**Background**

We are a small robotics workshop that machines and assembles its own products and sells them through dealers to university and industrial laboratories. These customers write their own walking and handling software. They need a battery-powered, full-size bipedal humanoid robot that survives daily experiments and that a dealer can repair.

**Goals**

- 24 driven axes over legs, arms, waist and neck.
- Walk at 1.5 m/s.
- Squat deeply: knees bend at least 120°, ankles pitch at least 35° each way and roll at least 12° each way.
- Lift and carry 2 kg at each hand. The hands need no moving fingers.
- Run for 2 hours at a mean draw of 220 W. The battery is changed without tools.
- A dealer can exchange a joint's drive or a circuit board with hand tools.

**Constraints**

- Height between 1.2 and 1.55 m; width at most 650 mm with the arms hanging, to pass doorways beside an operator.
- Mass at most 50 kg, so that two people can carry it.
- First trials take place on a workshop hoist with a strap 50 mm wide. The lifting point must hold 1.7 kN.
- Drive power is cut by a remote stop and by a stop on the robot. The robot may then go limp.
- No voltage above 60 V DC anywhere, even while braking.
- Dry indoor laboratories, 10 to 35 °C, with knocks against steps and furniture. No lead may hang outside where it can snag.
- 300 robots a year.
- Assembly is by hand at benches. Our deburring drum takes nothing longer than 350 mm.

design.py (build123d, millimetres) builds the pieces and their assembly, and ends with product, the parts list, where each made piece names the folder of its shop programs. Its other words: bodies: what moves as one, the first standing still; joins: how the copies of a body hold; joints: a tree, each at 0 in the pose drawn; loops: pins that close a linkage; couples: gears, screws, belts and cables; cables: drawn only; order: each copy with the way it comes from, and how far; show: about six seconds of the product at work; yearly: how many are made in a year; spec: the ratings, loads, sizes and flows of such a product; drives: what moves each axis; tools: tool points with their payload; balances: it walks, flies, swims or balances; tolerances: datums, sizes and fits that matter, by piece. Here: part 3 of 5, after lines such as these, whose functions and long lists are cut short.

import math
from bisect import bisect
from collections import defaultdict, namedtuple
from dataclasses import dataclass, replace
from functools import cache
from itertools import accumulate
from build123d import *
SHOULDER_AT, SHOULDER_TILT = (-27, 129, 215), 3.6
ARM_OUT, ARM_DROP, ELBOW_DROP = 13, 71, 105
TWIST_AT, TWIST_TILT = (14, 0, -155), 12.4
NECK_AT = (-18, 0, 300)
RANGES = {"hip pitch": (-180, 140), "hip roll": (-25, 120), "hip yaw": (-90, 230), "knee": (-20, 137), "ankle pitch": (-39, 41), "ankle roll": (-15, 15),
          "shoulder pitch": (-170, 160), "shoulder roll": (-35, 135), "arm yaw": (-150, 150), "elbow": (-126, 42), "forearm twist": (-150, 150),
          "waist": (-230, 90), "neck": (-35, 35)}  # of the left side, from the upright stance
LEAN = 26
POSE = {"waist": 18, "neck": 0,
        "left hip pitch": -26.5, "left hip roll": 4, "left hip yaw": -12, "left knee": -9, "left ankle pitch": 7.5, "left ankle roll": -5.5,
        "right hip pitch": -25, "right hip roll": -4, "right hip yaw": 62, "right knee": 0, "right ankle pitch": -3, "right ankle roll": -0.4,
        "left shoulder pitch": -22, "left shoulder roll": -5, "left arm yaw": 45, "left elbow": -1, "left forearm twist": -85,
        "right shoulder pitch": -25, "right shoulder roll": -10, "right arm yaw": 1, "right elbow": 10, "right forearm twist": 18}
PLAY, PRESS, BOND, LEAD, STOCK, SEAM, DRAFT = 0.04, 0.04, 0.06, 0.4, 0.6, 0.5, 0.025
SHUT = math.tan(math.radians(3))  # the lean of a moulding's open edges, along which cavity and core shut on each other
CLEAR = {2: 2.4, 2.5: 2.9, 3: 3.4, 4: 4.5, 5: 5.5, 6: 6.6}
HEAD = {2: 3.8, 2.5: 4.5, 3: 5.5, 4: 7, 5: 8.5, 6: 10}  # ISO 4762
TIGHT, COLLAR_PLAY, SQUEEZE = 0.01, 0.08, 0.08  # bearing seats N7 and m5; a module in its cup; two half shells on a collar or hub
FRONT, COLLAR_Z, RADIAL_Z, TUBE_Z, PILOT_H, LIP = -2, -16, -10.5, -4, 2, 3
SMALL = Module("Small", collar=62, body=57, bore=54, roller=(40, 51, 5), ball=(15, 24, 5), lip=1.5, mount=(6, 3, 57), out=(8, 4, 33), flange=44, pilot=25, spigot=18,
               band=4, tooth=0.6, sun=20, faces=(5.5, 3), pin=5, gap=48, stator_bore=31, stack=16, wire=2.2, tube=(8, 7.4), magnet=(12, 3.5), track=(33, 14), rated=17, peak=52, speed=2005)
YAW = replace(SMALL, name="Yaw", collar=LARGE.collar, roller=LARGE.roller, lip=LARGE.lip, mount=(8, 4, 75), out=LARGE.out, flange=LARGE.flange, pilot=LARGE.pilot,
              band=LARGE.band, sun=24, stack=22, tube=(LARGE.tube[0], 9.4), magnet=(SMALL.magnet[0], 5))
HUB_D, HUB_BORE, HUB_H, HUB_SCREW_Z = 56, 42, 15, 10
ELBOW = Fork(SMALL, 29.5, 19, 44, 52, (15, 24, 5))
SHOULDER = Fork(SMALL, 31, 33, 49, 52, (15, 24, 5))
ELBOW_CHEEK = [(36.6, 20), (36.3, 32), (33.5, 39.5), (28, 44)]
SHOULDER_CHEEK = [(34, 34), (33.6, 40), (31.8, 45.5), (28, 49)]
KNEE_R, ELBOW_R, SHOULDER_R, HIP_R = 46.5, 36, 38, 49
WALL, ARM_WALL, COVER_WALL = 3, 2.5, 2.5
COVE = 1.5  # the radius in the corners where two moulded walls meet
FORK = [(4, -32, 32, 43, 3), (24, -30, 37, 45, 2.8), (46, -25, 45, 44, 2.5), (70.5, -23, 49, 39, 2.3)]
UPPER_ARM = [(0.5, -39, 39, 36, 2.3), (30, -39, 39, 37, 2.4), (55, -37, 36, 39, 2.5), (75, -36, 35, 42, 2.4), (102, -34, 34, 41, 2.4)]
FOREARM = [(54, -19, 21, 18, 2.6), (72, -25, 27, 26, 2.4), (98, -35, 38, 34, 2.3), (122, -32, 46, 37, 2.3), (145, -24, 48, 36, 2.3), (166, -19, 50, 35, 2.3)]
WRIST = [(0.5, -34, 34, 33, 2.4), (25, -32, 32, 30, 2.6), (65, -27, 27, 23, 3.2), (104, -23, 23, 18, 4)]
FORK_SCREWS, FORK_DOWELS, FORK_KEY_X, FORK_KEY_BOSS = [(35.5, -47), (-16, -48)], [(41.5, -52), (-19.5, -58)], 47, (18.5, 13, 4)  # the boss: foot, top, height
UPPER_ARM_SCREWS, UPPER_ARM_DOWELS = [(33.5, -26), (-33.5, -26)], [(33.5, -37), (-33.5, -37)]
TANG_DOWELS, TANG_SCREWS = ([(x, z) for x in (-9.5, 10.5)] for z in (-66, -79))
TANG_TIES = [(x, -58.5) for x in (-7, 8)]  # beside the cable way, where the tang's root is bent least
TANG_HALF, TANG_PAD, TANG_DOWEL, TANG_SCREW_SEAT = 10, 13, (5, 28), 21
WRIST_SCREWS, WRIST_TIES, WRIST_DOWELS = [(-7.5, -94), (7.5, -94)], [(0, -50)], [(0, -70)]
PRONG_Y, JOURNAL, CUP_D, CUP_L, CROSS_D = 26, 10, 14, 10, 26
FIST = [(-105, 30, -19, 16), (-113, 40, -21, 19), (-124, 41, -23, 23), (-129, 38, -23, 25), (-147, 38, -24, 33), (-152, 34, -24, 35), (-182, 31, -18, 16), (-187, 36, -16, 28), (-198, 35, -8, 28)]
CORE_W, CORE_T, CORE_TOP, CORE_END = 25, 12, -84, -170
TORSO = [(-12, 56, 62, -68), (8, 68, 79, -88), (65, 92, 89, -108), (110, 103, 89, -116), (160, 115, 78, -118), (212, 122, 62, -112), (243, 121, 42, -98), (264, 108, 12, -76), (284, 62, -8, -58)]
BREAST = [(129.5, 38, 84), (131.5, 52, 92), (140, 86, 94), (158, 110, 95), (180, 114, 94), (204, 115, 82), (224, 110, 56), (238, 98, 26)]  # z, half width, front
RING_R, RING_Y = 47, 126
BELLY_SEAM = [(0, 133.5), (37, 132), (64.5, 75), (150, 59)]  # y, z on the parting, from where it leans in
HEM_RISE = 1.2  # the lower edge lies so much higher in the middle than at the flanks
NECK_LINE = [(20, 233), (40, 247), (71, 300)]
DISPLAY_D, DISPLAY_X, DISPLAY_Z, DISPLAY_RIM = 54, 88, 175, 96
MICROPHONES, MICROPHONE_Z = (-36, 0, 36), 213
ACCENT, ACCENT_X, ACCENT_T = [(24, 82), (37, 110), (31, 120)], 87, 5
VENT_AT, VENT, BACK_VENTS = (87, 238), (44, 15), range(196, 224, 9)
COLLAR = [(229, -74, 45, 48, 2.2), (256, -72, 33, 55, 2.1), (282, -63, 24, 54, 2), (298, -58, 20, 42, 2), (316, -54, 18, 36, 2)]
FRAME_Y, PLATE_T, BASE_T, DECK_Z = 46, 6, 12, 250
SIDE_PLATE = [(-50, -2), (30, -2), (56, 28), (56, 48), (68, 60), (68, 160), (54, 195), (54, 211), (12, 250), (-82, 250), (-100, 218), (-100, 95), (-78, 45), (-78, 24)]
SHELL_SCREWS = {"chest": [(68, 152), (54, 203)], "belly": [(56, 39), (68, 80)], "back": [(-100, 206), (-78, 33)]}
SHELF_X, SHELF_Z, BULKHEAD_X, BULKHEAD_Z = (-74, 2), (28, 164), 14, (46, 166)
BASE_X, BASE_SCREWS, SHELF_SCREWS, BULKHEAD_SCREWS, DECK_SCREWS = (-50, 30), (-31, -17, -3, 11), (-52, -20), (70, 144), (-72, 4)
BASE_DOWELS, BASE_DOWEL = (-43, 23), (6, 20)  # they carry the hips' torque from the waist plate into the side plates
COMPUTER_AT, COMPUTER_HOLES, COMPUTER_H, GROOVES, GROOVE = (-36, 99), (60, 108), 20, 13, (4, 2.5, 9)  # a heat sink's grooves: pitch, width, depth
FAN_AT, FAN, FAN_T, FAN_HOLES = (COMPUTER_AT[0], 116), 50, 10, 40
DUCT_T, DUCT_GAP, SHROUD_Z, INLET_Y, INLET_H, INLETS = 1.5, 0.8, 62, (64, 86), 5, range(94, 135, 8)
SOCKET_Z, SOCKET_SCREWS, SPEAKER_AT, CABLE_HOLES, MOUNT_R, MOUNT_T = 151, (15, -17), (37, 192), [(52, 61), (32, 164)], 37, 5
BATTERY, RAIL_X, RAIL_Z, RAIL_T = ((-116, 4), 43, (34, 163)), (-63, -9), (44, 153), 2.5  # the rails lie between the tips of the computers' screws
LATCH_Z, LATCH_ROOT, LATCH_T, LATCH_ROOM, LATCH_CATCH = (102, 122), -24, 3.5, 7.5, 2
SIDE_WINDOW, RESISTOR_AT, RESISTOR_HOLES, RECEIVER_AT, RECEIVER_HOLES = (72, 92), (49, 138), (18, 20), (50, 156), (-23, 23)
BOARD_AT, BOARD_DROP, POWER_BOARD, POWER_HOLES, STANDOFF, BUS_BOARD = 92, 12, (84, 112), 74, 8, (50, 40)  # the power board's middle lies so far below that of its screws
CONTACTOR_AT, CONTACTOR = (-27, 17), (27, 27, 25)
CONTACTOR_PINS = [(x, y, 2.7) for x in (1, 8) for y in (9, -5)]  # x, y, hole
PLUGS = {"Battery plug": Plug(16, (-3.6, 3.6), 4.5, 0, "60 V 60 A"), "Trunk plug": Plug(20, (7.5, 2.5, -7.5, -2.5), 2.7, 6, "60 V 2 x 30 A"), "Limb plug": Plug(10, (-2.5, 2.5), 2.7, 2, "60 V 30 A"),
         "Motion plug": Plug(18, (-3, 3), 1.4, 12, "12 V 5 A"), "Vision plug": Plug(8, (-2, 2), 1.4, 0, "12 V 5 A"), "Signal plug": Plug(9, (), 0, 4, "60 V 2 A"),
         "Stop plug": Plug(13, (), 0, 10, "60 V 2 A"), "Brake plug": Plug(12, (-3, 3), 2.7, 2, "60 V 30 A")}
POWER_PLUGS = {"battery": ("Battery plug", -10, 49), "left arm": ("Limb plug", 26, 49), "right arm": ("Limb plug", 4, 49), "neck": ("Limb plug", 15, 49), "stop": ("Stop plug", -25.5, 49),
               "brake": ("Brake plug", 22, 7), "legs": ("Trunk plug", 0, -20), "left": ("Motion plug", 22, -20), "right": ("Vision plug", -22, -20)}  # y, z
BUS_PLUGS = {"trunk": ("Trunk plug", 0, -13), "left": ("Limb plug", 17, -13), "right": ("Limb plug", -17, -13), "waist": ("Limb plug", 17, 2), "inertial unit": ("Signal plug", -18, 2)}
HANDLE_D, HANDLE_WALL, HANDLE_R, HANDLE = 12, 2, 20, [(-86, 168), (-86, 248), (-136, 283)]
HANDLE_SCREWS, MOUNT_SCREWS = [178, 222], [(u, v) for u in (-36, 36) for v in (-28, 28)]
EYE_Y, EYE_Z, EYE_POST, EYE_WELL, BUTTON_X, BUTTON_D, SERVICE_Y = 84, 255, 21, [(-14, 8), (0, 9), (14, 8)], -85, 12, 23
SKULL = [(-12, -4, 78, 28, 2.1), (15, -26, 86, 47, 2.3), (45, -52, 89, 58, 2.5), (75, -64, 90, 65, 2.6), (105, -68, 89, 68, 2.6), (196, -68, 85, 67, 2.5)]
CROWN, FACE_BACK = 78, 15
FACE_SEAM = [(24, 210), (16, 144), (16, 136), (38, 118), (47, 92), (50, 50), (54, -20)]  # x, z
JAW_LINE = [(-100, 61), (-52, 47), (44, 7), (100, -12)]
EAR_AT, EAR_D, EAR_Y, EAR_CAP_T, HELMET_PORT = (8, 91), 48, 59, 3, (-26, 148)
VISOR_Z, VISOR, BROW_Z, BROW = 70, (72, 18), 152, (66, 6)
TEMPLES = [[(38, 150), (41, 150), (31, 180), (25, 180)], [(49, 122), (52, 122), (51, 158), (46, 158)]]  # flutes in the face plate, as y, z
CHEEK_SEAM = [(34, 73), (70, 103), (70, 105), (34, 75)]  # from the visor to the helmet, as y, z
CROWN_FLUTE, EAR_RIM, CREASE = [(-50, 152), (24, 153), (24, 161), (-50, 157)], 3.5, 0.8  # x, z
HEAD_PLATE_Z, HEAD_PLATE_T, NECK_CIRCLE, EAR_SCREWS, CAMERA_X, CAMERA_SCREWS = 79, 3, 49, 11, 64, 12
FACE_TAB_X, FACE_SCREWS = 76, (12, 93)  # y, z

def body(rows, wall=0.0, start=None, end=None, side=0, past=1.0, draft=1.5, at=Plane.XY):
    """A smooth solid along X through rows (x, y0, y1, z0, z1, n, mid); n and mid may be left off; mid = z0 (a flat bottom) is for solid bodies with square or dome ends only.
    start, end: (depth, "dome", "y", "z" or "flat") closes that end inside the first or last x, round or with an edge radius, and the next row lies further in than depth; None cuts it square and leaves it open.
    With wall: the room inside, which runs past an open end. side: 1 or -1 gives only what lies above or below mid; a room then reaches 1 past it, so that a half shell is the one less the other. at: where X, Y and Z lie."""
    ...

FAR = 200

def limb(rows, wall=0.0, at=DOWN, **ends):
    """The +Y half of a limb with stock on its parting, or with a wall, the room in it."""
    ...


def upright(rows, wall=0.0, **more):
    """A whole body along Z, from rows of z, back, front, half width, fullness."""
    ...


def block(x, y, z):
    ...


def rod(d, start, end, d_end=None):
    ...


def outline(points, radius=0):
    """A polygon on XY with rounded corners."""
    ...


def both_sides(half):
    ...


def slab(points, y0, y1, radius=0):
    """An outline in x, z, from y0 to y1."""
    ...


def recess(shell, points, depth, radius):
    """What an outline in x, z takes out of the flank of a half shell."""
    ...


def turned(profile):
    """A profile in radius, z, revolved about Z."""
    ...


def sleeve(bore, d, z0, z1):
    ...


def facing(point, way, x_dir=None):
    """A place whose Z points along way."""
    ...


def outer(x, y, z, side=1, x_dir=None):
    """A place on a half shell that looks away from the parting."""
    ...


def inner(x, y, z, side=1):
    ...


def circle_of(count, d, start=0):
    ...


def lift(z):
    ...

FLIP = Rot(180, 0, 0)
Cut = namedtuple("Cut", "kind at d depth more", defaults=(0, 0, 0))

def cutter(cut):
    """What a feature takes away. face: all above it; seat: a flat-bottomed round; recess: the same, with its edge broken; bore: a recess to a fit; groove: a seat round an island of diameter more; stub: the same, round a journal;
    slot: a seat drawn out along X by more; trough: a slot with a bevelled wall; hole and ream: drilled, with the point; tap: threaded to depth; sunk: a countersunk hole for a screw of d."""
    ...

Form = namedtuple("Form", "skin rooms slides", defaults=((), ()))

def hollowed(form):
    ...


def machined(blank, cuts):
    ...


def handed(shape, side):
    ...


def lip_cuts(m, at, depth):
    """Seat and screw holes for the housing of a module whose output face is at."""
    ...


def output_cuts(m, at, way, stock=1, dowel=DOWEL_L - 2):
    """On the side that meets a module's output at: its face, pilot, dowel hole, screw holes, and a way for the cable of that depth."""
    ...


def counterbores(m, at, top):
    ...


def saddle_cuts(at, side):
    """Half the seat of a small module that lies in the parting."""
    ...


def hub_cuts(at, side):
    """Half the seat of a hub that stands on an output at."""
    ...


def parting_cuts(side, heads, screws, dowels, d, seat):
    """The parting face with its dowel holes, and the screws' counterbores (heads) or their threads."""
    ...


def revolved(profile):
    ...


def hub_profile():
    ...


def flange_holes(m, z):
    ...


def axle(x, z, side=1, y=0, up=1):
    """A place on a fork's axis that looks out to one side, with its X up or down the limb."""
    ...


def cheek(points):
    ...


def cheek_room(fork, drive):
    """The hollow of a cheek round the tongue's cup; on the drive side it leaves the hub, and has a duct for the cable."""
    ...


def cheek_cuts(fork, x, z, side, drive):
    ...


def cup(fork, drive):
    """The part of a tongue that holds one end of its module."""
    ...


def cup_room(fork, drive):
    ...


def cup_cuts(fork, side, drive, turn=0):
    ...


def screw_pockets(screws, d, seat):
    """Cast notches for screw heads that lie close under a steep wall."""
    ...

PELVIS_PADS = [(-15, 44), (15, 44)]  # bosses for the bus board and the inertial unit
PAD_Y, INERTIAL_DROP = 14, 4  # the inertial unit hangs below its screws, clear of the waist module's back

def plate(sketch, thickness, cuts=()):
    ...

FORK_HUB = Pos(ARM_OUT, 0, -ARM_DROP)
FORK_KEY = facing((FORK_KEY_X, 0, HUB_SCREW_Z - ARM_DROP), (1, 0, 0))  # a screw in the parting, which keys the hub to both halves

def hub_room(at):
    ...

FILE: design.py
def fork_gap():
    y = SHOULDER.tongue + 1
    return [rod(2 * SHOULDER_R + 3, (0, -5, 0), (0, y, 0)), slab([(-70, -46), (-12, -39), (24, -32), (70, -38), (70, 40), (-70, 40)], -5, y)]


def fork_rooms(drive):
    rooms = [hub_room(FORK_HUB), block((-8, 30), (-5, 26), (-52, -25)), FORK_KEY * turned([(0, -8), (CLEAR[4] / 2, -8), (CLEAR[4] / 2, 0), (4.2, 0), (5, 8), (0, 8)])]
    roof, top = SHOULDER.face + SMALL.grip + 5, -SMALL.hub / 2 - 0.5
    return [*rooms, across(outline([(-5, top), (roof, top), (roof, -30), (roof - 4, -53), (-5, -53)]), -4, 4)] if drive else rooms


@cache
def fork_form(drive):
    foot, top, height = FORK_KEY_BOSS
    with BuildPart() as skin:
        add(limb(FORK))
        add(FORK_KEY * rod(foot, (0, 0, -1), (0, 0, height), top) & block((-FAR, FAR), (-STOCK, FAR), (-FAR, FAR)))
        add(axle(0, 0) * cheek([(SHOULDER_CHEEK[0][0], SHOULDER.face - 1), *SHOULDER_CHEEK[1:]]))
    hub = rod(SMALL.hub, (0, SHOULDER.face - STOCK, 0), (0, 36, 0))
    return Form(skin.part, [*(gap.cut(hub) if drive else gap for gap in fork_gap()), *fork_rooms(drive)])


def fork_cuts(drive):
    side = 1 if drive else -1
    return [*parting_cuts(side, drive, FORK_SCREWS, FORK_DOWELS, 3, 10), *hub_cuts(FORK_HUB, side), *cheek_cuts(SHOULDER, 0, 0, side, drive)]


def make_shoulder_fork(drive):
    return machined(handed(hollowed(fork_form(drive)), 1 if drive else -1), fork_cuts(drive))


# ---- Arm
def elbow_gap():
    z, y = -ELBOW_DROP, ELBOW.tongue + 1
    return [rod(2 * ELBOW_R + 3, (0, -5, z), (0, y, z)), slab([(60, z + 78), (24, z + 47), (0, z + 25), (-60, z + 22), (-60, z - 10), (60, z - 10)], -5, y)]


@cache
def upper_arm_form(drive):
    at = axle(0, -ELBOW_DROP)
    solid = [block((-FAR, FAR), (-5, FAR), (COLLAR_Z - WALL, 5)), block((-FAR, FAR), (-5, FAR), (-FAR, 40.5 - ELBOW_DROP)),
             *(block((k * 40 - 12, k * 40 + 12), (-5, FAR), (-41, 0)) for k in (1, -1))]
    with BuildPart() as skin:
        add(limb(UPPER_ARM))
        add(at * cheek(ELBOW_CHEEK))
        if drive:
            add(screw_pockets(UPPER_ARM_SCREWS, 3, 10), mode=Mode.SUBTRACT)
    return Form(skin.part, [limb(UPPER_ARM, ARM_WALL).cut(*solid), *elbow_gap(), rod(SMALL.body + 1.5, (0, 0, 1), (0, 0, -42)), *(at * room for room in cheek_room(ELBOW, drive))])


def upper_arm_cuts(drive):
    side = 1 if drive else -1
    return [*parting_cuts(side, drive, UPPER_ARM_SCREWS, UPPER_ARM_DOWELS, 3, 10), *saddle_cuts(Pos(), side), *cheek_cuts(ELBOW, 0, -ELBOW_DROP, side, drive)]


def make_upper_arm_half(drive):
    return machined(handed(hollowed(upper_arm_form(drive)), 1 if drive else -1), upper_arm_cuts(drive))


ELBOW_NECK = [(-30, -16), (-21, -44), (-19, -53), (19, -53), (17, -42), (24, -20)]
TANG = [(-15, -48), (-15, -85), (16, -85), (16, -48)]


def elbow_rooms(drive):
    rooms = [axle(0, 0, up=-1) * room for room in cup_room(ELBOW, drive)]
    return [*rooms, block((-4, 5), (-5, 6), (-90, -20)), block((-12, 11), (-5, ELBOW.tongue - 3), (-49, -20))]


@cache
def elbow_form(drive):
    with BuildPart() as skin:
        add(slab(ELBOW_NECK, -STOCK, ELBOW.tongue - 0.5, 3))
        add(rod(2 * ELBOW_R, (0, -STOCK, 0), (0, ELBOW.tongue, 0)))
        add(slab(TANG, -STOCK, TANG_HALF + STOCK, 3))
        add(axle(0, 0) * cup(ELBOW, drive))
    return Form(skin.part, elbow_rooms(drive))


def elbow_cuts(drive):
    """Two sunk screws tie the halves together; the forearm's dowels and screws go right through the tang."""
    side = 1 if drive else -1
    cuts = [*parting_cuts(side, drive, [], [], 3, 0), *cup_cuts(ELBOW, side, drive), Cut("slot", outer(TANG[0][0], TANG_HALF + 1, -70.5, side), 34, 1, TANG[-1][0] - TANG[0][0])]
    for kind, d, places in (("hole", CLEAR[5], TANG_SCREWS), ("ream", TANG_DOWEL[0], TANG_DOWELS)):
        cuts += [Cut(kind, inner(x, 0, z, side), d, TANG_HALF + 1.5) for x, z in places]
    return cuts + [Cut("sunk", outer(x, TANG_HALF, z), 3, TANG_HALF + 1.5) if drive else Cut("tap", inner(x, 0, z, side), 3, TANG_HALF + 1.5) for x, z in TANG_TIES]


def make_elbow_barrel(drive):
    return machined(handed(hollowed(elbow_form(drive)), 1 if drive else -1), elbow_cuts(drive))


TWIST_OUT = Pos(TWIST_AT) * Rot(0, 180 - TWIST_TILT, 0)


def forearm_rooms():
    return [TWIST_OUT * turned(sleeve(0, SMALL.body + 1.5, -25, 1)), block((-15.5, 16.5), (-5, TANG_HALF + 0.5), (-64, -50))]


@cache
def forearm_form():
    r = TANG_PAD / 2
    solid = [TWIST_OUT * block((-FAR, FAR), (-FAR, FAR), (COLLAR_Z - WALL, 40)), block((-FAR, FAR), (TANG_HALF + 0.5, FAR), (TANG_SCREWS[0][1] + 4, 0)),
             *(slab([(x - r, high + 4), (x - r, low - r), (x + r, low - r), (x + r, high + 4)], TANG_HALF - STOCK, 60, r - 0.5) for (x, high), (_, low) in zip(TANG_DOWELS, TANG_SCREWS))]
    with BuildPart() as skin:
        add(limb(FOREARM, start=(3, "flat")))
        add(TWIST_OUT * block((-FAR, FAR), (-FAR, FAR), (-SEAM, 40)), mode=Mode.SUBTRACT)
    return Form(skin.part, [limb(FOREARM, ARM_WALL, start=(3, "flat")).cut(*solid), *forearm_rooms()])


def forearm_cuts(side):
    """The pads squeeze the tang before the halves meet, and the dowels carry the elbow's torque."""
    cuts, y = [*parting_cuts(side, side < 0, [], [], 5, 0), *saddle_cuts(TWIST_OUT, side)], TANG_HALF - SQUEEZE / 2
    for (x, high), (_, low) in zip(TANG_DOWELS, TANG_SCREWS):
        pad = inner(x, y, low, side)
        cuts += [Cut("slot", facing(pad.position, (0, -side, 0), (0, 0, 1)) * lift(1), TANG_PAD + 1, 1, high - low), Cut("ream", inner(x, y, high, side), TANG_DOWEL[0], TANG_DOWEL[1] / 2 + 1 - TANG_HALF)]
        cuts += [Cut("hole", pad, CLEAR[5], TANG_SCREW_SEAT + 1 - TANG_HALF), Cut("seat", outer(x, 40, low), HEAD[5] + 1, 40 - TANG_SCREW_SEAT)] if side > 0 else [Cut("tap", pad, 5, 10.3)]
    return cuts


def make_forearm_half(side):
    return machined(handed(hollowed(forearm_form()), side), forearm_cuts(side))


WRIST_HUB = Rot(0, 180, 0)


def wrist_rooms():
    return [hub_room(WRIST_HUB), block((-CORE_W / 2, CORE_W / 2), (-5, CORE_T / 2 - STOCK), (-110, CORE_TOP + 4))]


@cache
def wrist_form():
    solid = [block((-FAR, FAR), (-5, FAR), (-HUB_H - WALL, 5)), block((-FAR, FAR), (-5, FAR), (-FAR, CORE_TOP - 2)),
             *(rod(d, (x, -5, z), (x, 60, z)) for d, places in ((10, WRIST_TIES), (7, WRIST_DOWELS)) for x, z in places)]
    return Form(limb(WRIST), [limb(WRIST, ARM_WALL).cut(*solid), *wrist_rooms()])


def wrist_cuts(side):
    cuts = [*parting_cuts(side, side > 0, WRIST_TIES, WRIST_DOWELS, 3, 10), *hub_cuts(WRIST_HUB, side), Cut("slot", facing((0, 0, CORE_TOP), (0, -side, 0), (0, 0, -1)), CORE_W + 0.8, CORE_T / 2, 22)]
    for x, z in WRIST_SCREWS:
        pad = inner(x, CORE_T / 2, z, side)
        cuts += [Cut("hole", pad, CLEAR[3], 9), Cut("seat", outer(x, 24, z), 6.5, 10)] if side > 0 else [Cut("tap", pad, 3, 6)]
    return cuts


def make_wrist_half(side):
    return machined(handed(hollowed(wrist_form()), side), wrist_cuts(side))


def fist_bar(top=CORE_TOP):
    return block((-CORE_W / 2, CORE_W / 2), (-CORE_T / 2, CORE_T / 2), (CORE_END, top))


def fist_core_cuts():
    return [Cut("hole", outer(x, CORE_T / 2, z), CLEAR[3], CORE_T + 1) for x, z in WRIST_SCREWS]


def make_fist_core():
    return machined(fist_bar(), fist_core_cuts())


def fist_form():
    with BuildPart() as skin:
        for z, half, back, front in FIST:
            with BuildSketch(Plane.XY.offset(z)), Locations((0, (back + front) / 2)):
                RectangleRounded(2 * half, front - back, 7)
        loft(ruled=True)
    return Form(skin.part, slides=[fist_bar(0)])


def make_fist():
    return hollowed(fist_form())


# ---- Torso shells: they part on the plane through the shoulder axes
PARTING_X = SHOULDER_AT[0]
TRUNK = Plane((0, 0, 0), (0, 0, 1), (1, 0, 0))


def across(sketch, x0, x1, rise=0.0):
    """A sketch in y, z, from x0 to x1; it rises by so much a millimetre on the way, for draft."""
    return Solid.extrude(Plane.YZ.offset(x0) * sketch.face(), (x1 - x0, 0, rise * abs(x1 - x0)))


def mirrored_outline(half, radius=0):
    return outline([*half, *((-y, z) for y, z in reversed(half) if y)], radius)


def trunk_body(side, wall):
    return body([(z, -half, half, back, front, (2.7, 3.2), PARTING_X) for z, half, front, back in TORSO], wall, side=side, at=TRUNK)


def under_hem(side):
    """What lies under the lower edge of the front or the back."""
    z, half, front, back = TORSO[0]
    sag = SHUT * abs((front if side > 0 else back) - PARTING_X) - HEM_RISE
    hem = mirrored_outline([(0, z - sag), (2 * half, z + sag + SEAM), (2 * half, z - 30)])
    return across(hem, PARTING_X - 2 * side, side * FAR, SHUT)


@cache
def trunk(side, wall=0.0):
    """The front (1) or the back (-1) of the torso, or with a wall, the room in it."""
    x, _, z = SHOULDER_AT
    reach = RING_Y - wall
    with BuildPart() as rings:
        add(rod(2 * (RING_R - wall), (x, -FAR, z), (x, FAR, z)) & Solid.extrude(outline(both_sides([(x - side * bool(wall), reach), (x + side * 60, reach - 1)])), (0, 0, 2 * FAR)))
        if wall:
            fillet(rings.edges().filter_by(GeomType.LINE, reverse=True), COVE)
    with BuildPart() as part:
        add(trunk_body(side, wall).fuse(rings.solid()))
        if side > 0:
            add(body([(z + wall * (z < 135), -half, half, -100, front, 3.1, x + 10) for z, half, front in BREAST], wall, side=1, past=0, at=TRUNK))
        creases = [e for e in part.edges() if side * ((p := e @ 0.5).X - x) > 20 and abs(p.Y) < reach - 5 and TORSO[1][0] < p.Z < TORSO[-2][0]]
        fillet(creases, COVE + wall)
        if wall:
            extrude(part.faces().sort_by(Axis.Z)[0], 5)
            split(bisect_by=Plane((PARTING_X, 0, TORSO[-1][0] + 0.9), z_dir=(side * SHUT, 0, 1)), keep=Keep.BOTTOM)
        add(under_hem(side), mode=Mode.SUBTRACT)
    return part.part


def arm_holes():
    x, _, z = SHOULDER_AT
    return [hole for k in (1, -1) for hole in (rod(2 * MOUNT_R + 4, (x, k * 100, z), (x, k * FAR, z)), Solid.extrude(Pos(x, k * EYE_Y, EYE_Z) * outline(both_sides(EYE_WELL), 3), (0, 0, 45)))]


def shell_screw_places(name):
    way = -1 if name == "back" else 1
    return [facing((x, k * (FRAME_Y + PLATE_T / 2), z), (way, 0, 0)) for x, z in SHELL_SCREWS[name] for k in (1, -1)]


def shell_bosses(name, less=0.0):
    return [p * rod(10 - less, (0, 0, less / 2), (0, 0, 50), 13 - less) for p in shell_screw_places(name)]


def shell_wells(name):
    return [p * Rot(0, 0, 90) * turned([(0, -1), (1.7, -1), (1.7, 2), (3.2, 2), (4.8, 50), (0, 50)]) for p in shell_screw_places(name)]


def below_belly_seam(shift):
    """It falls toward the front, and its steep flanks draw in."""
    ends = [Plane.YZ.offset(PARTING_X + run) * mirrored_outline([*((y and y - SHUT * run / 2, z + shift - SHUT * run) for y, z in BELLY_SEAM), (150, -40)]) for run in (-20, 140)]
    return Solid.make_loft([end.outer_wire() for end in ends], ruled=True)


def vent_windows(grow=0.0):
    with BuildSketch() as slot:
        SlotOverall(VENT[0] + grow, VENT[1] + grow)
    return [across(Pos(k * VENT_AT[0], VENT_AT[1]) * Rot(0, 0, -8 * k) * slot.sketch, 0, FAR) for k in (1, -1)]


def make_chest_shell():
    return hollowed(chest_form())


def chest_form():
    bezel = rod(DISPLAY_D + 5, (DISPLAY_X - 2, 0, DISPLAY_Z), (110, 0, DISPLAY_Z), DISPLAY_D + 7)
    with BuildPart() as skin:
        add(trunk(1))
        add(rod(DISPLAY_D + 14, (DISPLAY_X - 10, 0, DISPLAY_Z), (DISPLAY_RIM, 0, DISPLAY_Z), DISPLAY_D + 6))
        add([across(mirrored_outline(NECK_LINE, 14), PARTING_X - 1, FAR, -DRAFT), *vent_windows()], mode=Mode.SUBTRACT)
        add([rod(2, (55, y, MICROPHONE_Z), (85, y, MICROPHONE_Z), 3) for y in MICROPHONES], mode=Mode.SUBTRACT)
        add([*shell_wells("chest"), rod(DISPLAY_D + 0.4, (DISPLAY_X, 0, DISPLAY_Z), (110, 0, DISPLAY_Z), DISPLAY_D + 2), rod(30, (70, 0, DISPLAY_Z), (100, 0, DISPLAY_Z))], mode=Mode.SUBTRACT)
    behind = rod(DISPLAY_D + 12, (DISPLAY_X - 18, 0, DISPLAY_Z), (DISPLAY_X - 2, 0, DISPLAY_Z), DISPLAY_D + 4.6)
    return Form(skin.part, [trunk(1, COVER_WALL).cut(bezel, *shell_bosses("chest")), behind, below_belly_seam(SEAM / 2), *arm_holes()])


def accent_outline(grow=0.0):
    face = mirrored_outline(ACCENT, 4)
    return Face(face.outer_wire().offset_2d(grow)) if grow else face


def make_belly_shell():
    return hollowed(belly_form())


def belly_form():
    with BuildPart() as skin:
        add(trunk(1))
        add(below_belly_seam(-SEAM / 2), mode=Mode.INTERSECT)
        add([*shell_wells("belly"), across(accent_outline(0.3), ACCENT_X, 110)], mode=Mode.SUBTRACT)
    return Form(skin.part, [trunk(1, COVER_WALL).cut(across(accent_outline(2.5), ACCENT_X - 2, 110), *shell_bosses("belly")) & below_belly_seam(-SEAM / 2)])


def make_chest_accent():
    return plate(accent_outline(), ACCENT_T)


def back_openings():
    """For the neck, the battery, the fingers at its latches, and the air."""
    (_, half, (low, high)), (inside, outside) = BATTERY, INLET_Y
    shapes = [mirrored_outline([(half + 1.5, low - 1.5), (half + 1.5, high + 1.5)], 7),
              mirrored_outline([(half + 14, LATCH_Z[0] - 2), (half + 14, LATCH_Z[1] + 2)], 6), *(mirrored_outline([(30, z), (30, z + 4)], 1.9) for z in BACK_VENTS)]
    shapes += [outline([(k * inside, z), (k * outside, z), (k * outside, z + INLET_H), (k * inside, z + INLET_H)], 2) for k in (1, -1) for z in INLETS]
    neck = Solid.make_loft([Plane.YZ.offset(x) * mirrored_outline([(66.5 + more, DECK_Z - 9 - more), (68.5 + more, 320)], 3).outer_wire() for x, more in ((0, 0), (-FAR, 3))])
    return [neck, *(across(shape, -FAR, 0) for shape in shapes)]


def make_back_shell():
    return hollowed(back_form())


def back_form():
    with BuildPart() as skin:
        add(trunk(-1))
        add([*back_openings(), *shell_wells("back")], mode=Mode.SUBTRACT)
    return Form(skin.part, [trunk(-1, COVER_WALL).cut(*shell_bosses("back")), *arm_holes()])


def collar_form():
    seat = DECK_Z + PLATE_T
    return Form(upright(COLLAR, draft=0), [upright(COLLAR, 2, draft=0), slab([(-FAR, 0), (24 + SHUT * seat, 0), (24, seat), (-FAR, seat)], -FAR, FAR)])


def make_collar():
    return hollowed(collar_form())


def handle_path():
    y = FRAME_Y + PLATE_T + HANDLE_D / 2
    return [*((x, y, z) for x, z in HANDLE), *((x, -y, z) for x, z in reversed(HANDLE))]


def handle_screw_places():
    return [outer(HANDLE[0][0], FRAME_Y + PLATE_T + HANDLE_D, z, k) for z in HANDLE_SCREWS for k in (1, -1)]


def make_handle():
    with BuildPart() as part:
        with BuildLine():
            FilletPolyline(*handle_path(), radius=HANDLE_R)
        with BuildSketch(Plane(handle_path()[0])):
            Circle(HANDLE_D / 2)
            Circle(HANDLE_D / 2 - HANDLE_WALL, mode=Mode.SUBTRACT)
        sweep()
        add([p * rod(CLEAR[4], (0, 0, 1), (0, 0, -HANDLE_D - 1)) for p in handle_screw_places()], mode=Mode.SUBTRACT)
    return part.part


def make_lifting_eye():
    with BuildPart() as part:
        add(turned([(0, -10), (3, -10), (3, 0), (7, 0), (7, EYE_POST + 4), (5, EYE_POST + 7), (0, EYE_POST + 7)]))
        with Locations(Pos(0, 0, EYE_POST + 16) * Rot(90, 0, 0)):
            Torus(10, 2.6)
    return part.part


def make_display():
    return revolved([(0, -4), (13, -4), (13, 0), (DISPLAY_D / 2, 0), (DISPLAY_D / 2, 5), (0, 5)])


# ---- Head
@cache
def skull(side, wall=0.0):
    top = SKULL[-1][0] - 1 - wall
    draft, lean = (3, SHUT) if wall and side else (1.5, DRAFT)
    return upright(SKULL, wall, side=side, end=(CROWN, "dome"), draft=draft).cut(both_ways([(-90, top), (110, top), (110, top + 20), (-90, top + 20)], (0, -lean)))


def both_ways(points, lean):
    """An outline in x, z, drawn out to both sides; it leans by so much in x and z, for draft."""
    half = Solid.extrude(Plane.XZ * outline(points), Vector(lean[0], 1, lean[1]) * FAR)
    return half.fuse(half.mirror(Plane.XZ))


def ahead_of_face_seam(shift, way=1):
    return both_ways([*((x + shift, z) for x, z in FACE_SEAM), (way * FAR, -20), (way * FAR, 210)], (-DRAFT, 0))


def under_jaw():
    return both_ways([*JAW_LINE, (100, -40), (-100, -40)], (SHUT / 2, SHUT))


def ear_screw_places(side):
    return [outer(EAR_AT[0] + u, EAR_Y + 2, EAR_AT[1], side) for u in (-EAR_SCREWS, EAR_SCREWS)]


def ear_boss(less=0.0):
    x, z = EAR_AT
    return rod(EAR_D + 3 - less, (x, EAR_Y + less / 2, z), (x, 80, z), EAR_D + 5 - less)


@cache
def helmet_form():
    x, z = EAR_AT
    with BuildPart() as skin:
        add(skull(1))
        add(rod(EAR_D + 6 * EAR_RIM, (x, EAR_Y - 2, z), (x, EAR_Y + 6 + EAR_CAP_T, z), EAR_D + 2 * EAR_RIM))
        add([ahead_of_face_seam(0), under_jaw()], mode=Mode.SUBTRACT)
        add(recess(skull(1), CROWN_FLUTE, CREASE, 2), mode=Mode.SUBTRACT)
        add(outer(x, EAR_Y, z) * turned([(0, 2), (EAR_D / 2 - 6, 2), (EAR_D / 2 - 5.8, 6), (EAR_D / 2 + 0.8, 6), (EAR_D / 2 + 1.2, 20), (0, 20)]), mode=Mode.SUBTRACT)
        add([p * rod(CLEAR[3], (0, 0, 1), (0, 0, -3)) for p in ear_screw_places(1)], mode=Mode.SUBTRACT)
        add(outer(HELMET_PORT[0], 0, HELMET_PORT[1]) * rod(4, (0, 0, 35), (0, 0, 70), 5.4), mode=Mode.SUBTRACT)
    return Form(skin.part, [skull(1, COVER_WALL).cut(ear_boss(), under_jaw())])


def make_helmet_half(side):
    return handed(hollowed(helmet_form()), side)


def make_ear_cap():
    return revolved(sleeve(0, EAR_D, 0, EAR_CAP_T))


def visor_window(grow=0.0, z=VISOR_Z, size=VISOR):
    with BuildSketch() as slot, Locations((0, z)):
        RectangleRounded(size[0] + grow, size[1] + grow, (size[1] + grow) / 2 - 1)
    return across(slot.sketch, 40, FAR)


def face_screw_places():
    y, z = FACE_SCREWS
    return [facing((FACE_TAB_X, k * y, z), (-1, 0, 0)) for k in (1, -1)]


def make_face_plate():
    return hollowed(face_form())


def face_form():
    brow = across(mirrored_outline([(27, VISOR_Z + 22), (36, BROW_Z)], 3), 40, FAR)
    cheeks = [across(outline([(k * y, z) for y, z in CHEEK_SEAM]), 40, FAR).cut(Pos(-CREASE, -k * CREASE, 0) * skull(0)) for k in (1, -1)]
    temples = [across(outline([(k * y, z) for y, z in flute]), 30, FAR) for flute in TEMPLES for k in (1, -1)]
    chin = across(mirrored_outline([(13, 12), (22, 40)], 3), 40, FAR)
    sunk = Pos(-1.2, 0, 0) * skull(0)
    with BuildPart() as skin:
        add(skull(0))
        add([visor_window(), visor_window(0, BROW_Z, BROW), block((-FAR, FACE_BACK), (-FAR, FAR), (-FAR, 2 * FAR))], mode=Mode.SUBTRACT)
        add([*(recess.cut(sunk) for recess in (brow, chin, *temples)), *cheeks], mode=Mode.SUBTRACT)
    bosses = [p * turned([(0, -20), (3.6, -20), (3.1, 0), (1.16, 0), (1.06, -8), (0, -8)]) for p in face_screw_places()]
    return Form(skin.part, [ahead_of_face_seam(SEAM, -1), under_jaw(), skull(0, COVER_WALL + 0.5).cut(*bosses)])


def make_visor(z=VISOR_Z, size=VISOR):
    return hollowed(visor_form(z, size))


def visor_form(z, size):
    flat = size[0] / 2 - SEAM  # the ends stand back from the window, which leaves room for the gate's scar
    with BuildPart() as skin:
        add(visor_window(-2 * BOND, z, size))
        add(Pos(-0.6, 0, 0) * skull(0), mode=Mode.INTERSECT)
        add(block((0, FAR), (-flat, flat), (0, FAR)), mode=Mode.INTERSECT)
    return Form(skin.part, [Pos(-3.2, 0, 0) * skull(0)])


# ---- Torso frame and head frame
MOUNT_SEAT = Rot(SHOULDER_TILT, 0, 0) * lift((FRAME_Y + PLATE_T - SHOULDER_AT[1]))
MOUNT_SHIFT = round((SHOULDER_AT[1] - FRAME_Y - PLATE_T) * math.tan(math.radians(SHOULDER_TILT)))
NECK_OUT = Pos(NECK_AT[0], 0, DECK_Z + PLATE_T - LIP - FRONT)


def grid(at, width, height):
    return [(at[0] + u * width / 2, at[1] + v * height / 2) for u in (-1, 1) for v in (-1, 1)]


def frame_screws():
    """Through each side plate into the plates between them: x, z, thread."""
    return [*((x, BASE_T / 2, 5) for x in BASE_SCREWS), *((x, z + PLATE_T / 2, 3) for x in SHELF_SCREWS for z in SHELF_Z), *((BULKHEAD_X + PLATE_T / 2, z, 3) for z in BULKHEAD_SCREWS)]


def side_plate_outline():
    with BuildSketch() as side:
        add(outline(SIDE_PLATE, 4))
        with Locations(COMPUTER_AT):
            RectangleRounded(*SIDE_WINDOW, 12, mode=Mode.SUBTRACT)
        with Locations((SHOULDER_AT[0] + 5, SHOULDER_AT[2] - MOUNT_SHIFT + 3)):
            SlotOverall(62, 44, mode=Mode.SUBTRACT)
        with Locations(CABLE_HOLES):
            Circle(6, mode=Mode.SUBTRACT)
    return side.sketch


def side_plate_cuts():
    x, _, z = SHOULDER_AT
    tapped = [*((x + u, z - MOUNT_SHIFT + v, 4) for u, v in MOUNT_SCREWS), *((HANDLE[0][0], z, 4) for z in HANDLE_SCREWS),
              *((RECEIVER_AT[0], RECEIVER_AT[1] + v, 3) for v in RECEIVER_HOLES), *((*p, 3) for p in grid(RESISTOR_AT, *RESISTOR_HOLES)[::3] + grid(COMPUTER_AT, *COMPUTER_HOLES))]
    edges = [facing((x, z, PLATE_T / 2), (-1 if name == "back" else 1, 0, 0)) for name, screws in SHELL_SCREWS.items() for x, z in screws] + [outer(x, DECK_Z, PLATE_T / 2) for x in DECK_SCREWS]
    return [*(Cut("hole", Pos(x, z, PLATE_T), CLEAR[d], PLATE_T + 0.5) for x, z, d in frame_screws()), *(Cut("tap", Pos(x, z, PLATE_T), d, PLATE_T + 1.5) for x, z, d in tapped),
            *(Cut("ream", Pos(x, BASE_T / 2, PLATE_T), BASE_DOWEL[0], PLATE_T + 0.5) for x in BASE_DOWELS), *(Cut("tap", p, 3, 7) for p in edges)]


def make_side_plate():
    return plate(side_plate_outline(), PLATE_T, side_plate_cuts())


def cross_plate_outline(ends, *windows):
    with BuildSketch() as cross:
        with Locations((sum(ends) / 2, 0)):
            RectangleRounded(ends[1] - ends[0], 2 * FRAME_Y, 2)
        for x, length, width in windows:
            with Locations((x, 0)):
                RectangleRounded(length, width, 5, mode=Mode.SUBTRACT)
    return cross.sketch


def edge_taps(places, d, thickness):
    return [Cut("tap", outer(x, FRAME_Y, thickness / 2, k), d, 11.5 if d > 3 else 7) for x in places for k in (1, -1)]


def base_outline():
    """With stock on the two edges that the side plates bear on."""
    return Pos(sum(BASE_X) / 2, 0) * Rectangle(BASE_X[1] - BASE_X[0], 2 * (FRAME_Y + STOCK))


def base_dowel_places(side):
    return [outer(x, FRAME_Y, BASE_T / 2, side) for x in BASE_DOWELS]


def base_cuts():
    d, length = BASE_DOWEL
    edges = [cut for k in (1, -1) for cut in (Cut("face", outer(0, FRAME_Y, 0, k), 0, 1), *(Cut("ream", p, d, length - PLATE_T + 1.5) for p in base_dowel_places(k)))]
    return [*output_cuts(YAW, Pos(), BASE_T + 0.5)[1:], *counterbores(YAW, Pos(), BASE_T), *edges, *edge_taps(BASE_SCREWS, 5, BASE_T)]

def make_waist_plate():
    return plate(base_outline(), BASE_T, base_cuts())


def shelf_outline():
    return cross_plate_outline(SHELF_X, (sum(SHELF_X) / 2, 48, 62))


def shelf_cuts():
    return edge_taps(SHELF_SCREWS, 3, PLATE_T)


def make_battery_shelf():
    return plate(shelf_outline(), PLATE_T, shelf_cuts())


def bulkhead_outline():
    return cross_plate_outline(BULKHEAD_Z, (BOARD_AT, 56, 56), (SOCKET_Z, 12, 14))


def bulkhead_cuts():
    holes = [*grid((BOARD_AT, 0), POWER_HOLES, POWER_HOLES), *((SOCKET_Z, y) for y in SOCKET_SCREWS)]
    return [*(Cut("tap", Pos(x, y, PLATE_T), 3, PLATE_T + 1.5) for x, y in holes), *edge_taps(BULKHEAD_SCREWS, 3, PLATE_T)]


def make_bulkhead():
    return plate(bulkhead_outline(), PLATE_T, bulkhead_cuts())


def deck_outline():
    with BuildSketch() as deck:
        add(outline(both_sides([(-96, 30), (-84, FRAME_Y + PLATE_T), (10, FRAME_Y + PLATE_T), (20, 30)])[::-1], 4))
        with Locations([(x, k * (FRAME_Y + PLATE_T / 2)) for x in DECK_SCREWS for k in (1, -1)]):
            Circle(5.5)
    return deck.sketch


def deck_cuts():
    return [*lip_cuts(SMALL, lift(-DECK_Z) * NECK_OUT, PLATE_T - LIP), *(Cut("hole", Pos(BUTTON_X, y, PLATE_T), BUTTON_D + 0.2, PLATE_T + 0.5) for y in (0, -SERVICE_Y)),
            *(Cut("sunk", Pos(x, k * (FRAME_Y + PLATE_T / 2), PLATE_T), 3, PLATE_T + 0.5) for x in DECK_SCREWS for k in (1, -1))]


def make_neck_deck():
    return plate(deck_outline(), PLATE_T, deck_cuts())


def mount_screw_places():
    return [MOUNT_SEAT * Pos(u, v - MOUNT_SHIFT, MOUNT_T) for u, v in MOUNT_SCREWS]


def eye_place():
    return MOUNT_SEAT * outer(0, EYE_Z - SHOULDER_AT[2], EYE_Y - FRAME_Y - PLATE_T)


def mount_room():
    return turned([(0, -FAR), (MOUNT_R - 3, -FAR), (MOUNT_R - 3, -10), (SMALL.collar / 2 - STOCK, -7), (SMALL.collar / 2 - STOCK, FRONT - STOCK), (0, FRONT - STOCK)])


@cache
def mount_form():
    with BuildPart() as part:
        add(rod(2 * MOUNT_R, (0, 0, -90), (0, 0, FRONT + LIP - 2.5)))
        add(rod(SMALL.collar + 4, (0, 0, -5), (0, 0, FRONT + LIP)))
        with BuildSketch(Plane(MOUNT_SEAT * Pos(0, -MOUNT_SHIFT, MOUNT_T))):
            RectangleRounded(84, 68, 6)
        extrude(amount=MOUNT_T + 1, dir=(0, 0, -1))
        add(MOUNT_SEAT * block((-7, 7), (0, EYE_Z - SHOULDER_AT[2]), (-1, EYE_Y - FRAME_Y + 1)))
        add(MOUNT_SEAT * block((-FAR, FAR), (-FAR, FAR), (-50, -STOCK)), mode=Mode.SUBTRACT)
    return Form(part.part, [mount_room()])


def mount_cuts():
    return [Cut("face", MOUNT_SEAT * FLIP, 0, 1), *(Cut("hole", p * lift(-MOUNT_T) * FLIP, CLEAR[4], MOUNT_T + 0.5) for p in mount_screw_places()), *lip_cuts(SMALL, Pos(), 7), Cut("tap", eye_place(), 6, 12)]


def make_shoulder_mount():
    return machined(hollowed(mount_form()), mount_cuts())


NECK_H = NECK_AT[2] + HEAD_PLATE_Z - NECK_OUT.position.Z


def neck_profile():
    r, top = SMALL.hub / 2, NECK_CIRCLE / 2 + 4
    return [(HUB_BORE / 2, NECK_H), (top, NECK_H), (top, NECK_H - 10), (r, NECK_H - 16), *hub_profile()[5:]]


def neck_cuts():
    return [*flange_holes(SMALL, SMALL.grip), *(Cut("tap", p * lift(NECK_H), 3, 6) for p in circle_of(4, NECK_CIRCLE, 45))]


def make_neck_column():
    return machined(turned(neck_profile()), neck_cuts())


HEAD_BASE = [(-31, 18), (-10, 40), (-10, EAR_Y - 6), (26, EAR_Y - 6), (26, 40), (44, 20), (FACE_TAB_X - 2 * HEAD_PLATE_T, 20)]
HEAD_EAR_H = EAR_AT[1] + 8 - HEAD_PLATE_Z


def head_frame_holes():
    return [(0, 0, HUB_BORE - 4), *((p.position.X, p.position.Y, CLEAR[3]) for p in circle_of(4, NECK_CIRCLE, 45)), *((CAMERA_X, k * CAMERA_SCREWS, CLEAR[3]) for k in (1, -1))]


def head_frame_cuts():
    return [Cut("tap", lift(-HEAD_PLATE_Z) * p * lift(-2), 3, HEAD_PLATE_T + 1.5) for k in (1, -1) for p in ear_screw_places(k)]


def make_head_frame():
    t = HEAD_PLATE_T
    with BuildPart() as part:
        extrude(outline(both_sides(HEAD_BASE)), t, dir=(0, 0, 1))
        with BuildSketch(Plane.YZ.offset(HEAD_BASE[2][0])):
            with Locations((0, 30)):
                RectangleRounded(2 * EAR_Y, 60, 2 * t)
                RectangleRounded(2 * (EAR_Y - t), 60 - 2 * t, t, mode=Mode.SUBTRACT)
            Rectangle(FAR, 2 * HEAD_EAR_H, mode=Mode.INTERSECT)
        extrude(amount=HEAD_BASE[3][0] - HEAD_BASE[2][0])
        with BuildSketch(Plane.XZ):
            with Locations((0, 30)):
                RectangleRounded(2 * FACE_TAB_X, 60, 2 * t)
                RectangleRounded(2 * (FACE_TAB_X - t), 60 - 2 * t, t, mode=Mode.SUBTRACT)
            with Locations((FACE_TAB_X, 0)):
                Rectangle(4 * t, 2 * HEAD_EAR_H, mode=Mode.INTERSECT)
        extrude(amount=HEAD_BASE[-1][1], both=True)
        add([lift(-HEAD_PLATE_Z) * p * rod(CLEAR[3], (0, 0, 0), (0, 0, t)) for p in face_screw_places()], mode=Mode.SUBTRACT)
        add([rod(d, (x, y, 0), (x, y, t)) for x, y, d in head_frame_holes()] + [cutter(cut) for cut in head_frame_cuts()], mode=Mode.SUBTRACT)
    return part.part


def make_board(size, holes, plugs, more=()):
    """more: places of other parts, each with its pins."""
    parts = [*(((x, y), [(u, 0, PLUGS[kind].pin) for u in PLUGS[kind].pins]) for kind, x, y in plugs.values()), *more]
    with BuildPart() as part:
        with BuildSketch():
            Rectangle(*size)
            with Locations(holes):
                Circle(1.6, mode=Mode.SUBTRACT)
            for at, pins in parts:
                for x, y, d in pins:
                    with Locations(at), Locations((x, y)):
                        Circle(d / 2, mode=Mode.SUBTRACT)
        extrude(amount=1.6)
    return part.part


BUS_HOLES = [(x, BUS_BOARD[1] / 2 - 6) for x, _ in PELVIS_PADS]
POWER_SCREWS = grid((0, BOARD_DROP), POWER_HOLES, POWER_HOLES)


def make_power_board():
    return make_board(POWER_BOARD, POWER_SCREWS, POWER_PLUGS, [(CONTACTOR_AT, CONTACTOR_PINS)])


def make_bus_board():
    return make_board(BUS_BOARD, BUS_HOLES, BUS_PLUGS)


# ---- Bought units
def make_unit(size, base, holes, body_size):
    """A case on a base plate with screw holes."""
    with BuildPart() as part:
        with BuildSketch():
            RectangleRounded(*size, 3)
            with Locations(holes):
                Circle(CLEAR[3] / 2, mode=Mode.SUBTRACT)
        extrude(amount=base)
        Box(*body_size, align=(Align.CENTER, Align.CENTER, Align.MIN))
    return part.part


def fan_screws():
    return grid(FAN_AT, FAN_HOLES, FAN_HOLES)[1:3]


def fan_threads(side):
    """In the frame of the computer on that side."""
    return [(x - COMPUTER_AT[0], side * (COMPUTER_AT[1] - z)) for x, z in fan_screws()]


def make_computer(side):
    (width, height), (pitch, groove, depth) = COMPUTER_HOLES, GROOVE
    with BuildPart() as part:
        add(make_unit((width + 10, height + 10), 2, grid((0, 0), width, height), (width + 6, height - 12, COMPUTER_H)))
        with BuildSketch(Plane.XY.offset(COMPUTER_H)):
            with GridLocations(pitch, 1, GROOVES, 1):
                Rectangle(groove, height)
            with Locations(fan_threads(side)):
                Rectangle(pitch, 7, mode=Mode.SUBTRACT)
            with Locations(fan_threads(side)):
                Circle(1.5)
        extrude(amount=-depth, mode=Mode.SUBTRACT)
    return part.part


def make_air_duct(side):
    """A tray over the fan, which the shells close from outside: the fan draws room air from the back shell's inlets alone. A skirt keeps the air in the heat sink's grooves."""
    (x, z), sink = FAN_AT, FRAME_Y + PLATE_T + COMPUTER_H
    front, back, floor, mouth, half = x + FAN / 2, x - FAN / 2, sink + FAN_T + DUCT_T, INLET_Y[0] - 2, FAN / 2 + 0.5
    way = outline([(front, floor), (front, FAR), (-FAR, FAR), (-FAR, mouth), (back - 22, mouth), (back - DUCT_T, floor)])
    with BuildPart() as part:
        with BuildSketch(Plane.XY.offset(z)):
            add(way)
            offset(amount=DUCT_T, kind=Kind.INTERSECTION)
        extrude(amount=half + DUCT_T, both=True)
        add(block((back, front), (sink + 0.2, floor), (z - half - DUCT_T, z - half)))
        add(block((back, front), (sink + 0.2, sink + 0.2 + DUCT_T), (SHROUD_Z, z - half)))
        extrude(lift(z) * way, half, both=True, mode=Mode.SUBTRACT)
        add(trunk_body(0, COVER_WALL + DUCT_GAP), mode=Mode.INTERSECT)
        add([rod(d, (u, sink + 2, v), (u, floor, v)) for d, places in ((FAN - 3, [FAN_AT]), (CLEAR[3], fan_screws())) for u, v in places], mode=Mode.SUBTRACT)
    return handed(part.part, side)


def make_inertial_unit():
    return make_unit((38, 16), 2, [(x, INERTIAL_DROP) for x, _ in PELVIS_PADS], (16, 16, 8))


SOCKET_AT, SOCKET_H = facing((BULKHEAD_X, 0, SOCKET_Z), (-1, 0, 0)), BULKHEAD_X - BATTERY[0][1]


def socket_blades(length):
    """Plus and minus differ in width, and the socket's screws in spacing, so that the pack can't be reversed."""
    return [block((-half, half), (y - 0.75, y + 0.75), (SOCKET_H, SOCKET_H + length)) for y, half in ((-6, 3.5), (6, 5))]


def make_battery_socket():
    with BuildPart() as part:
        add(make_unit((16, 42), 2, [(0, y) for y in SOCKET_SCREWS], (14, 22, SOCKET_H)))
        add(socket_blades(8))
    return part.part


def make_fan():
    with BuildPart() as part:
        with BuildSketch():
            RectangleRounded(FAN, FAN, 3)
            Circle(FAN / 2 - 1.5, mode=Mode.SUBTRACT)
            Circle(11)
            with PolarLocations(16.5, 7):
                Rectangle(16, 3, rotation=25)
            with GridLocations(FAN_HOLES, FAN_HOLES, 2, 2):
                Circle(CLEAR[3] / 2, mode=Mode.SUBTRACT)
        extrude(amount=FAN_T)
    return part.part


def make_battery():
    """A sprung latch on each flank catches in the side plate's window; finger and thumb squeeze them to draw it out. Its back has a grip, the power button and the charging socket."""
    x, half, z = BATTERY
    (low, high), catch = LATCH_Z, COMPUTER_AT[0] - SIDE_WINDOW[0] / 2 + 0.2
    with BuildPart() as part:
        add(block(x, (-half, half), z))
        fillet(part.edges().filter_by(Axis.X), 4)
        add(slab([(x[0] - 1, z[0] - 1), (x[0] + 14, z[0] - 1), (x[0] - 1, z[0] + 56)], -FAR, FAR), mode=Mode.SUBTRACT)
        add(block((x[0], x[0] + 12), (-28, 28), (z[1] - 36, z[1] - 16)), mode=Mode.SUBTRACT)
        add([SOCKET_AT * blade for blade in socket_blades(9)], mode=Mode.SUBTRACT)
        add([facing((x[0], y, low + 6), (1, 0, 0)) * turned(sleeve(core, 14, 0, depth)) for y, core, depth in ((14, 12, 2), (-14, 4, 10))], mode=Mode.SUBTRACT)
        for k in (1, -1):
            arm = [(LATCH_ROOT, half - LATCH_T), (LATCH_ROOT, half), (catch + 14, half), (catch + 2, FRAME_Y + LATCH_CATCH), (catch, FRAME_Y + LATCH_CATCH), (catch, half), (x[0], half), (x[0], half - LATCH_T)]
            add(handed(block((x[0], LATCH_ROOT), (half - LATCH_T - LATCH_ROOM, half), (low - 1, high + 1)), k), mode=Mode.SUBTRACT)
            add(handed(Solid.extrude(lift(low) * outline(arm), (0, 0, high - low)), k))
    return part.part


def make_battery_rail():
    with BuildPart() as part:
        add(block(RAIL_X, (-5, 5), (0, RAIL_T)))
        chamfer(part.edges().filter_by(Axis.Y).group_by(Axis.Z)[-1], 2)
    return part.part


def make_plug(kind):
    """A plug in its socket; the two are one piece here."""
    with BuildPart() as part:
        Box(PLUGS[kind].width, 11, 8, align=(Align.CENTER, Align.CENTER, Align.MIN))
        chamfer(part.edges().filter_by(Axis.Y).group_by(Axis.Z)[-1], 1.5)
    return part.part


def make_contactor():
    with BuildPart() as part:
        Box(*CONTACTOR, align=(Align.CENTER, Align.CENTER, Align.MIN))
        fillet(part.edges().filter_by(Axis.Z), 2)
    return part.part


def make_braking_resistor():
    return make_unit((28, 28), 2, grid((0, 0), *RESISTOR_HOLES)[::3], (28, 14, 14))


def make_stop_receiver():
    return make_unit((22, 54), 2, [(0, v) for v in RECEIVER_HOLES], (22, 39, 12))


def make_service_socket():
    r = BUTTON_D / 2
    return revolved([(0, -20), (r - 1, -20), (r - 1, -15), (r, -15), (r, 0), (7.5, 0), (7.5, 3), (4.5, 3), (4.5, -5), (0, -5)])


def make_spacer():
    return revolved(sleeve(3.2, 6, 0, STANDOFF))


def make_speaker():
    return revolved([(0, 0), (10, 0), (10, 6), (16, 10), (16, 12), (14, 12), (4, 8), (0, 9)])


def make_stop_button():
    r = BUTTON_D / 2
    return revolved([(0, -20), (r - 1, -20), (r - 1, -15), (r, -15), (r, 0), (7.5, 0), (7.5, 2), (5.5, 2), (5.5, 6), (0, 7)])


def make_cable_bush():
    return revolved([(5.4, 1), (7, 1), (7, 0), (5.9, 0), (5.9, -PLATE_T - 0.1), (6.5, -PLATE_T - 0.1), (5.7, -PLATE_T - 2), (5.3, -PLATE_T - 2), (5, -PLATE_T), (5, 0.6)])


def make_depth_camera():
    with BuildPart() as part:
        add(block((-12, 12), (-28, 28), (-19, 0)))
        fillet(part.edges().filter_by(Axis.X), 5)
        add([rod(9, (12, y, -9), (14, y, -9)) for y in (-18, 0, 18)])
        add([rod(3, (0, k * CAMERA_SCREWS, 0), (0, k * CAMERA_SCREWS, -6)) for k in (1, -1)], mode=Mode.SUBTRACT)
    return part.part


def make_needle_cup():
    """Cup and needles as one sleeve, with the F8 that the needles close to in their seat."""
    return revolved(sleeve(JOURNAL + 0.03, CUP_D, 0, CUP_L))


def make_vent_grille(side):
    slits = [block((0, FAR), (y - 0.6, y + 0.6), (-4, 4)) for y in range(-15, 16, 3)]
    with BuildPart() as part:
        add(vent_windows(-2 * BOND)[side < 0])
        add(Pos(-0.5, 0, -0.5) * trunk(1), mode=Mode.INTERSECT)
        add(Pos(-2.5, 0, -2.5) * trunk(1), mode=Mode.SUBTRACT)
        add([Pos(0, side * VENT_AT[0], VENT_AT[1]) * Rot(-8 * side, 0, 0) * slit for slit in slits], mode=Mode.SUBTRACT)
    return part.part


SIDES = {"left": 1, "right": -1}
FRAME, JOINTS = {"pelvis": Rot(0, 0, -90) * Rot(0, LEAN, 0)}, []


def direction(place, way=(0, 0, 1)):
    return tuple((place * Pos(way)).position - place.position)


def hinge(name, on, moves, at, axis, after=Pos()):
    """A driven axis through at, in the frame of on; after leads from there to the new link's frame."""
    base = FRAME[on] * at
    FRAME[moves] = base * Location((0, 0, 0), axis, POSE[name]) * after
    low, high = RANGES[name.removeprefix("left ").removeprefix("right ")]
    JOINTS.append({"name": name, "type": "hinge", "on": on, "moves": moves, "at": base.position, "axis": direction(base, axis), "range": [low - POSE[name], high - POSE[name]]})
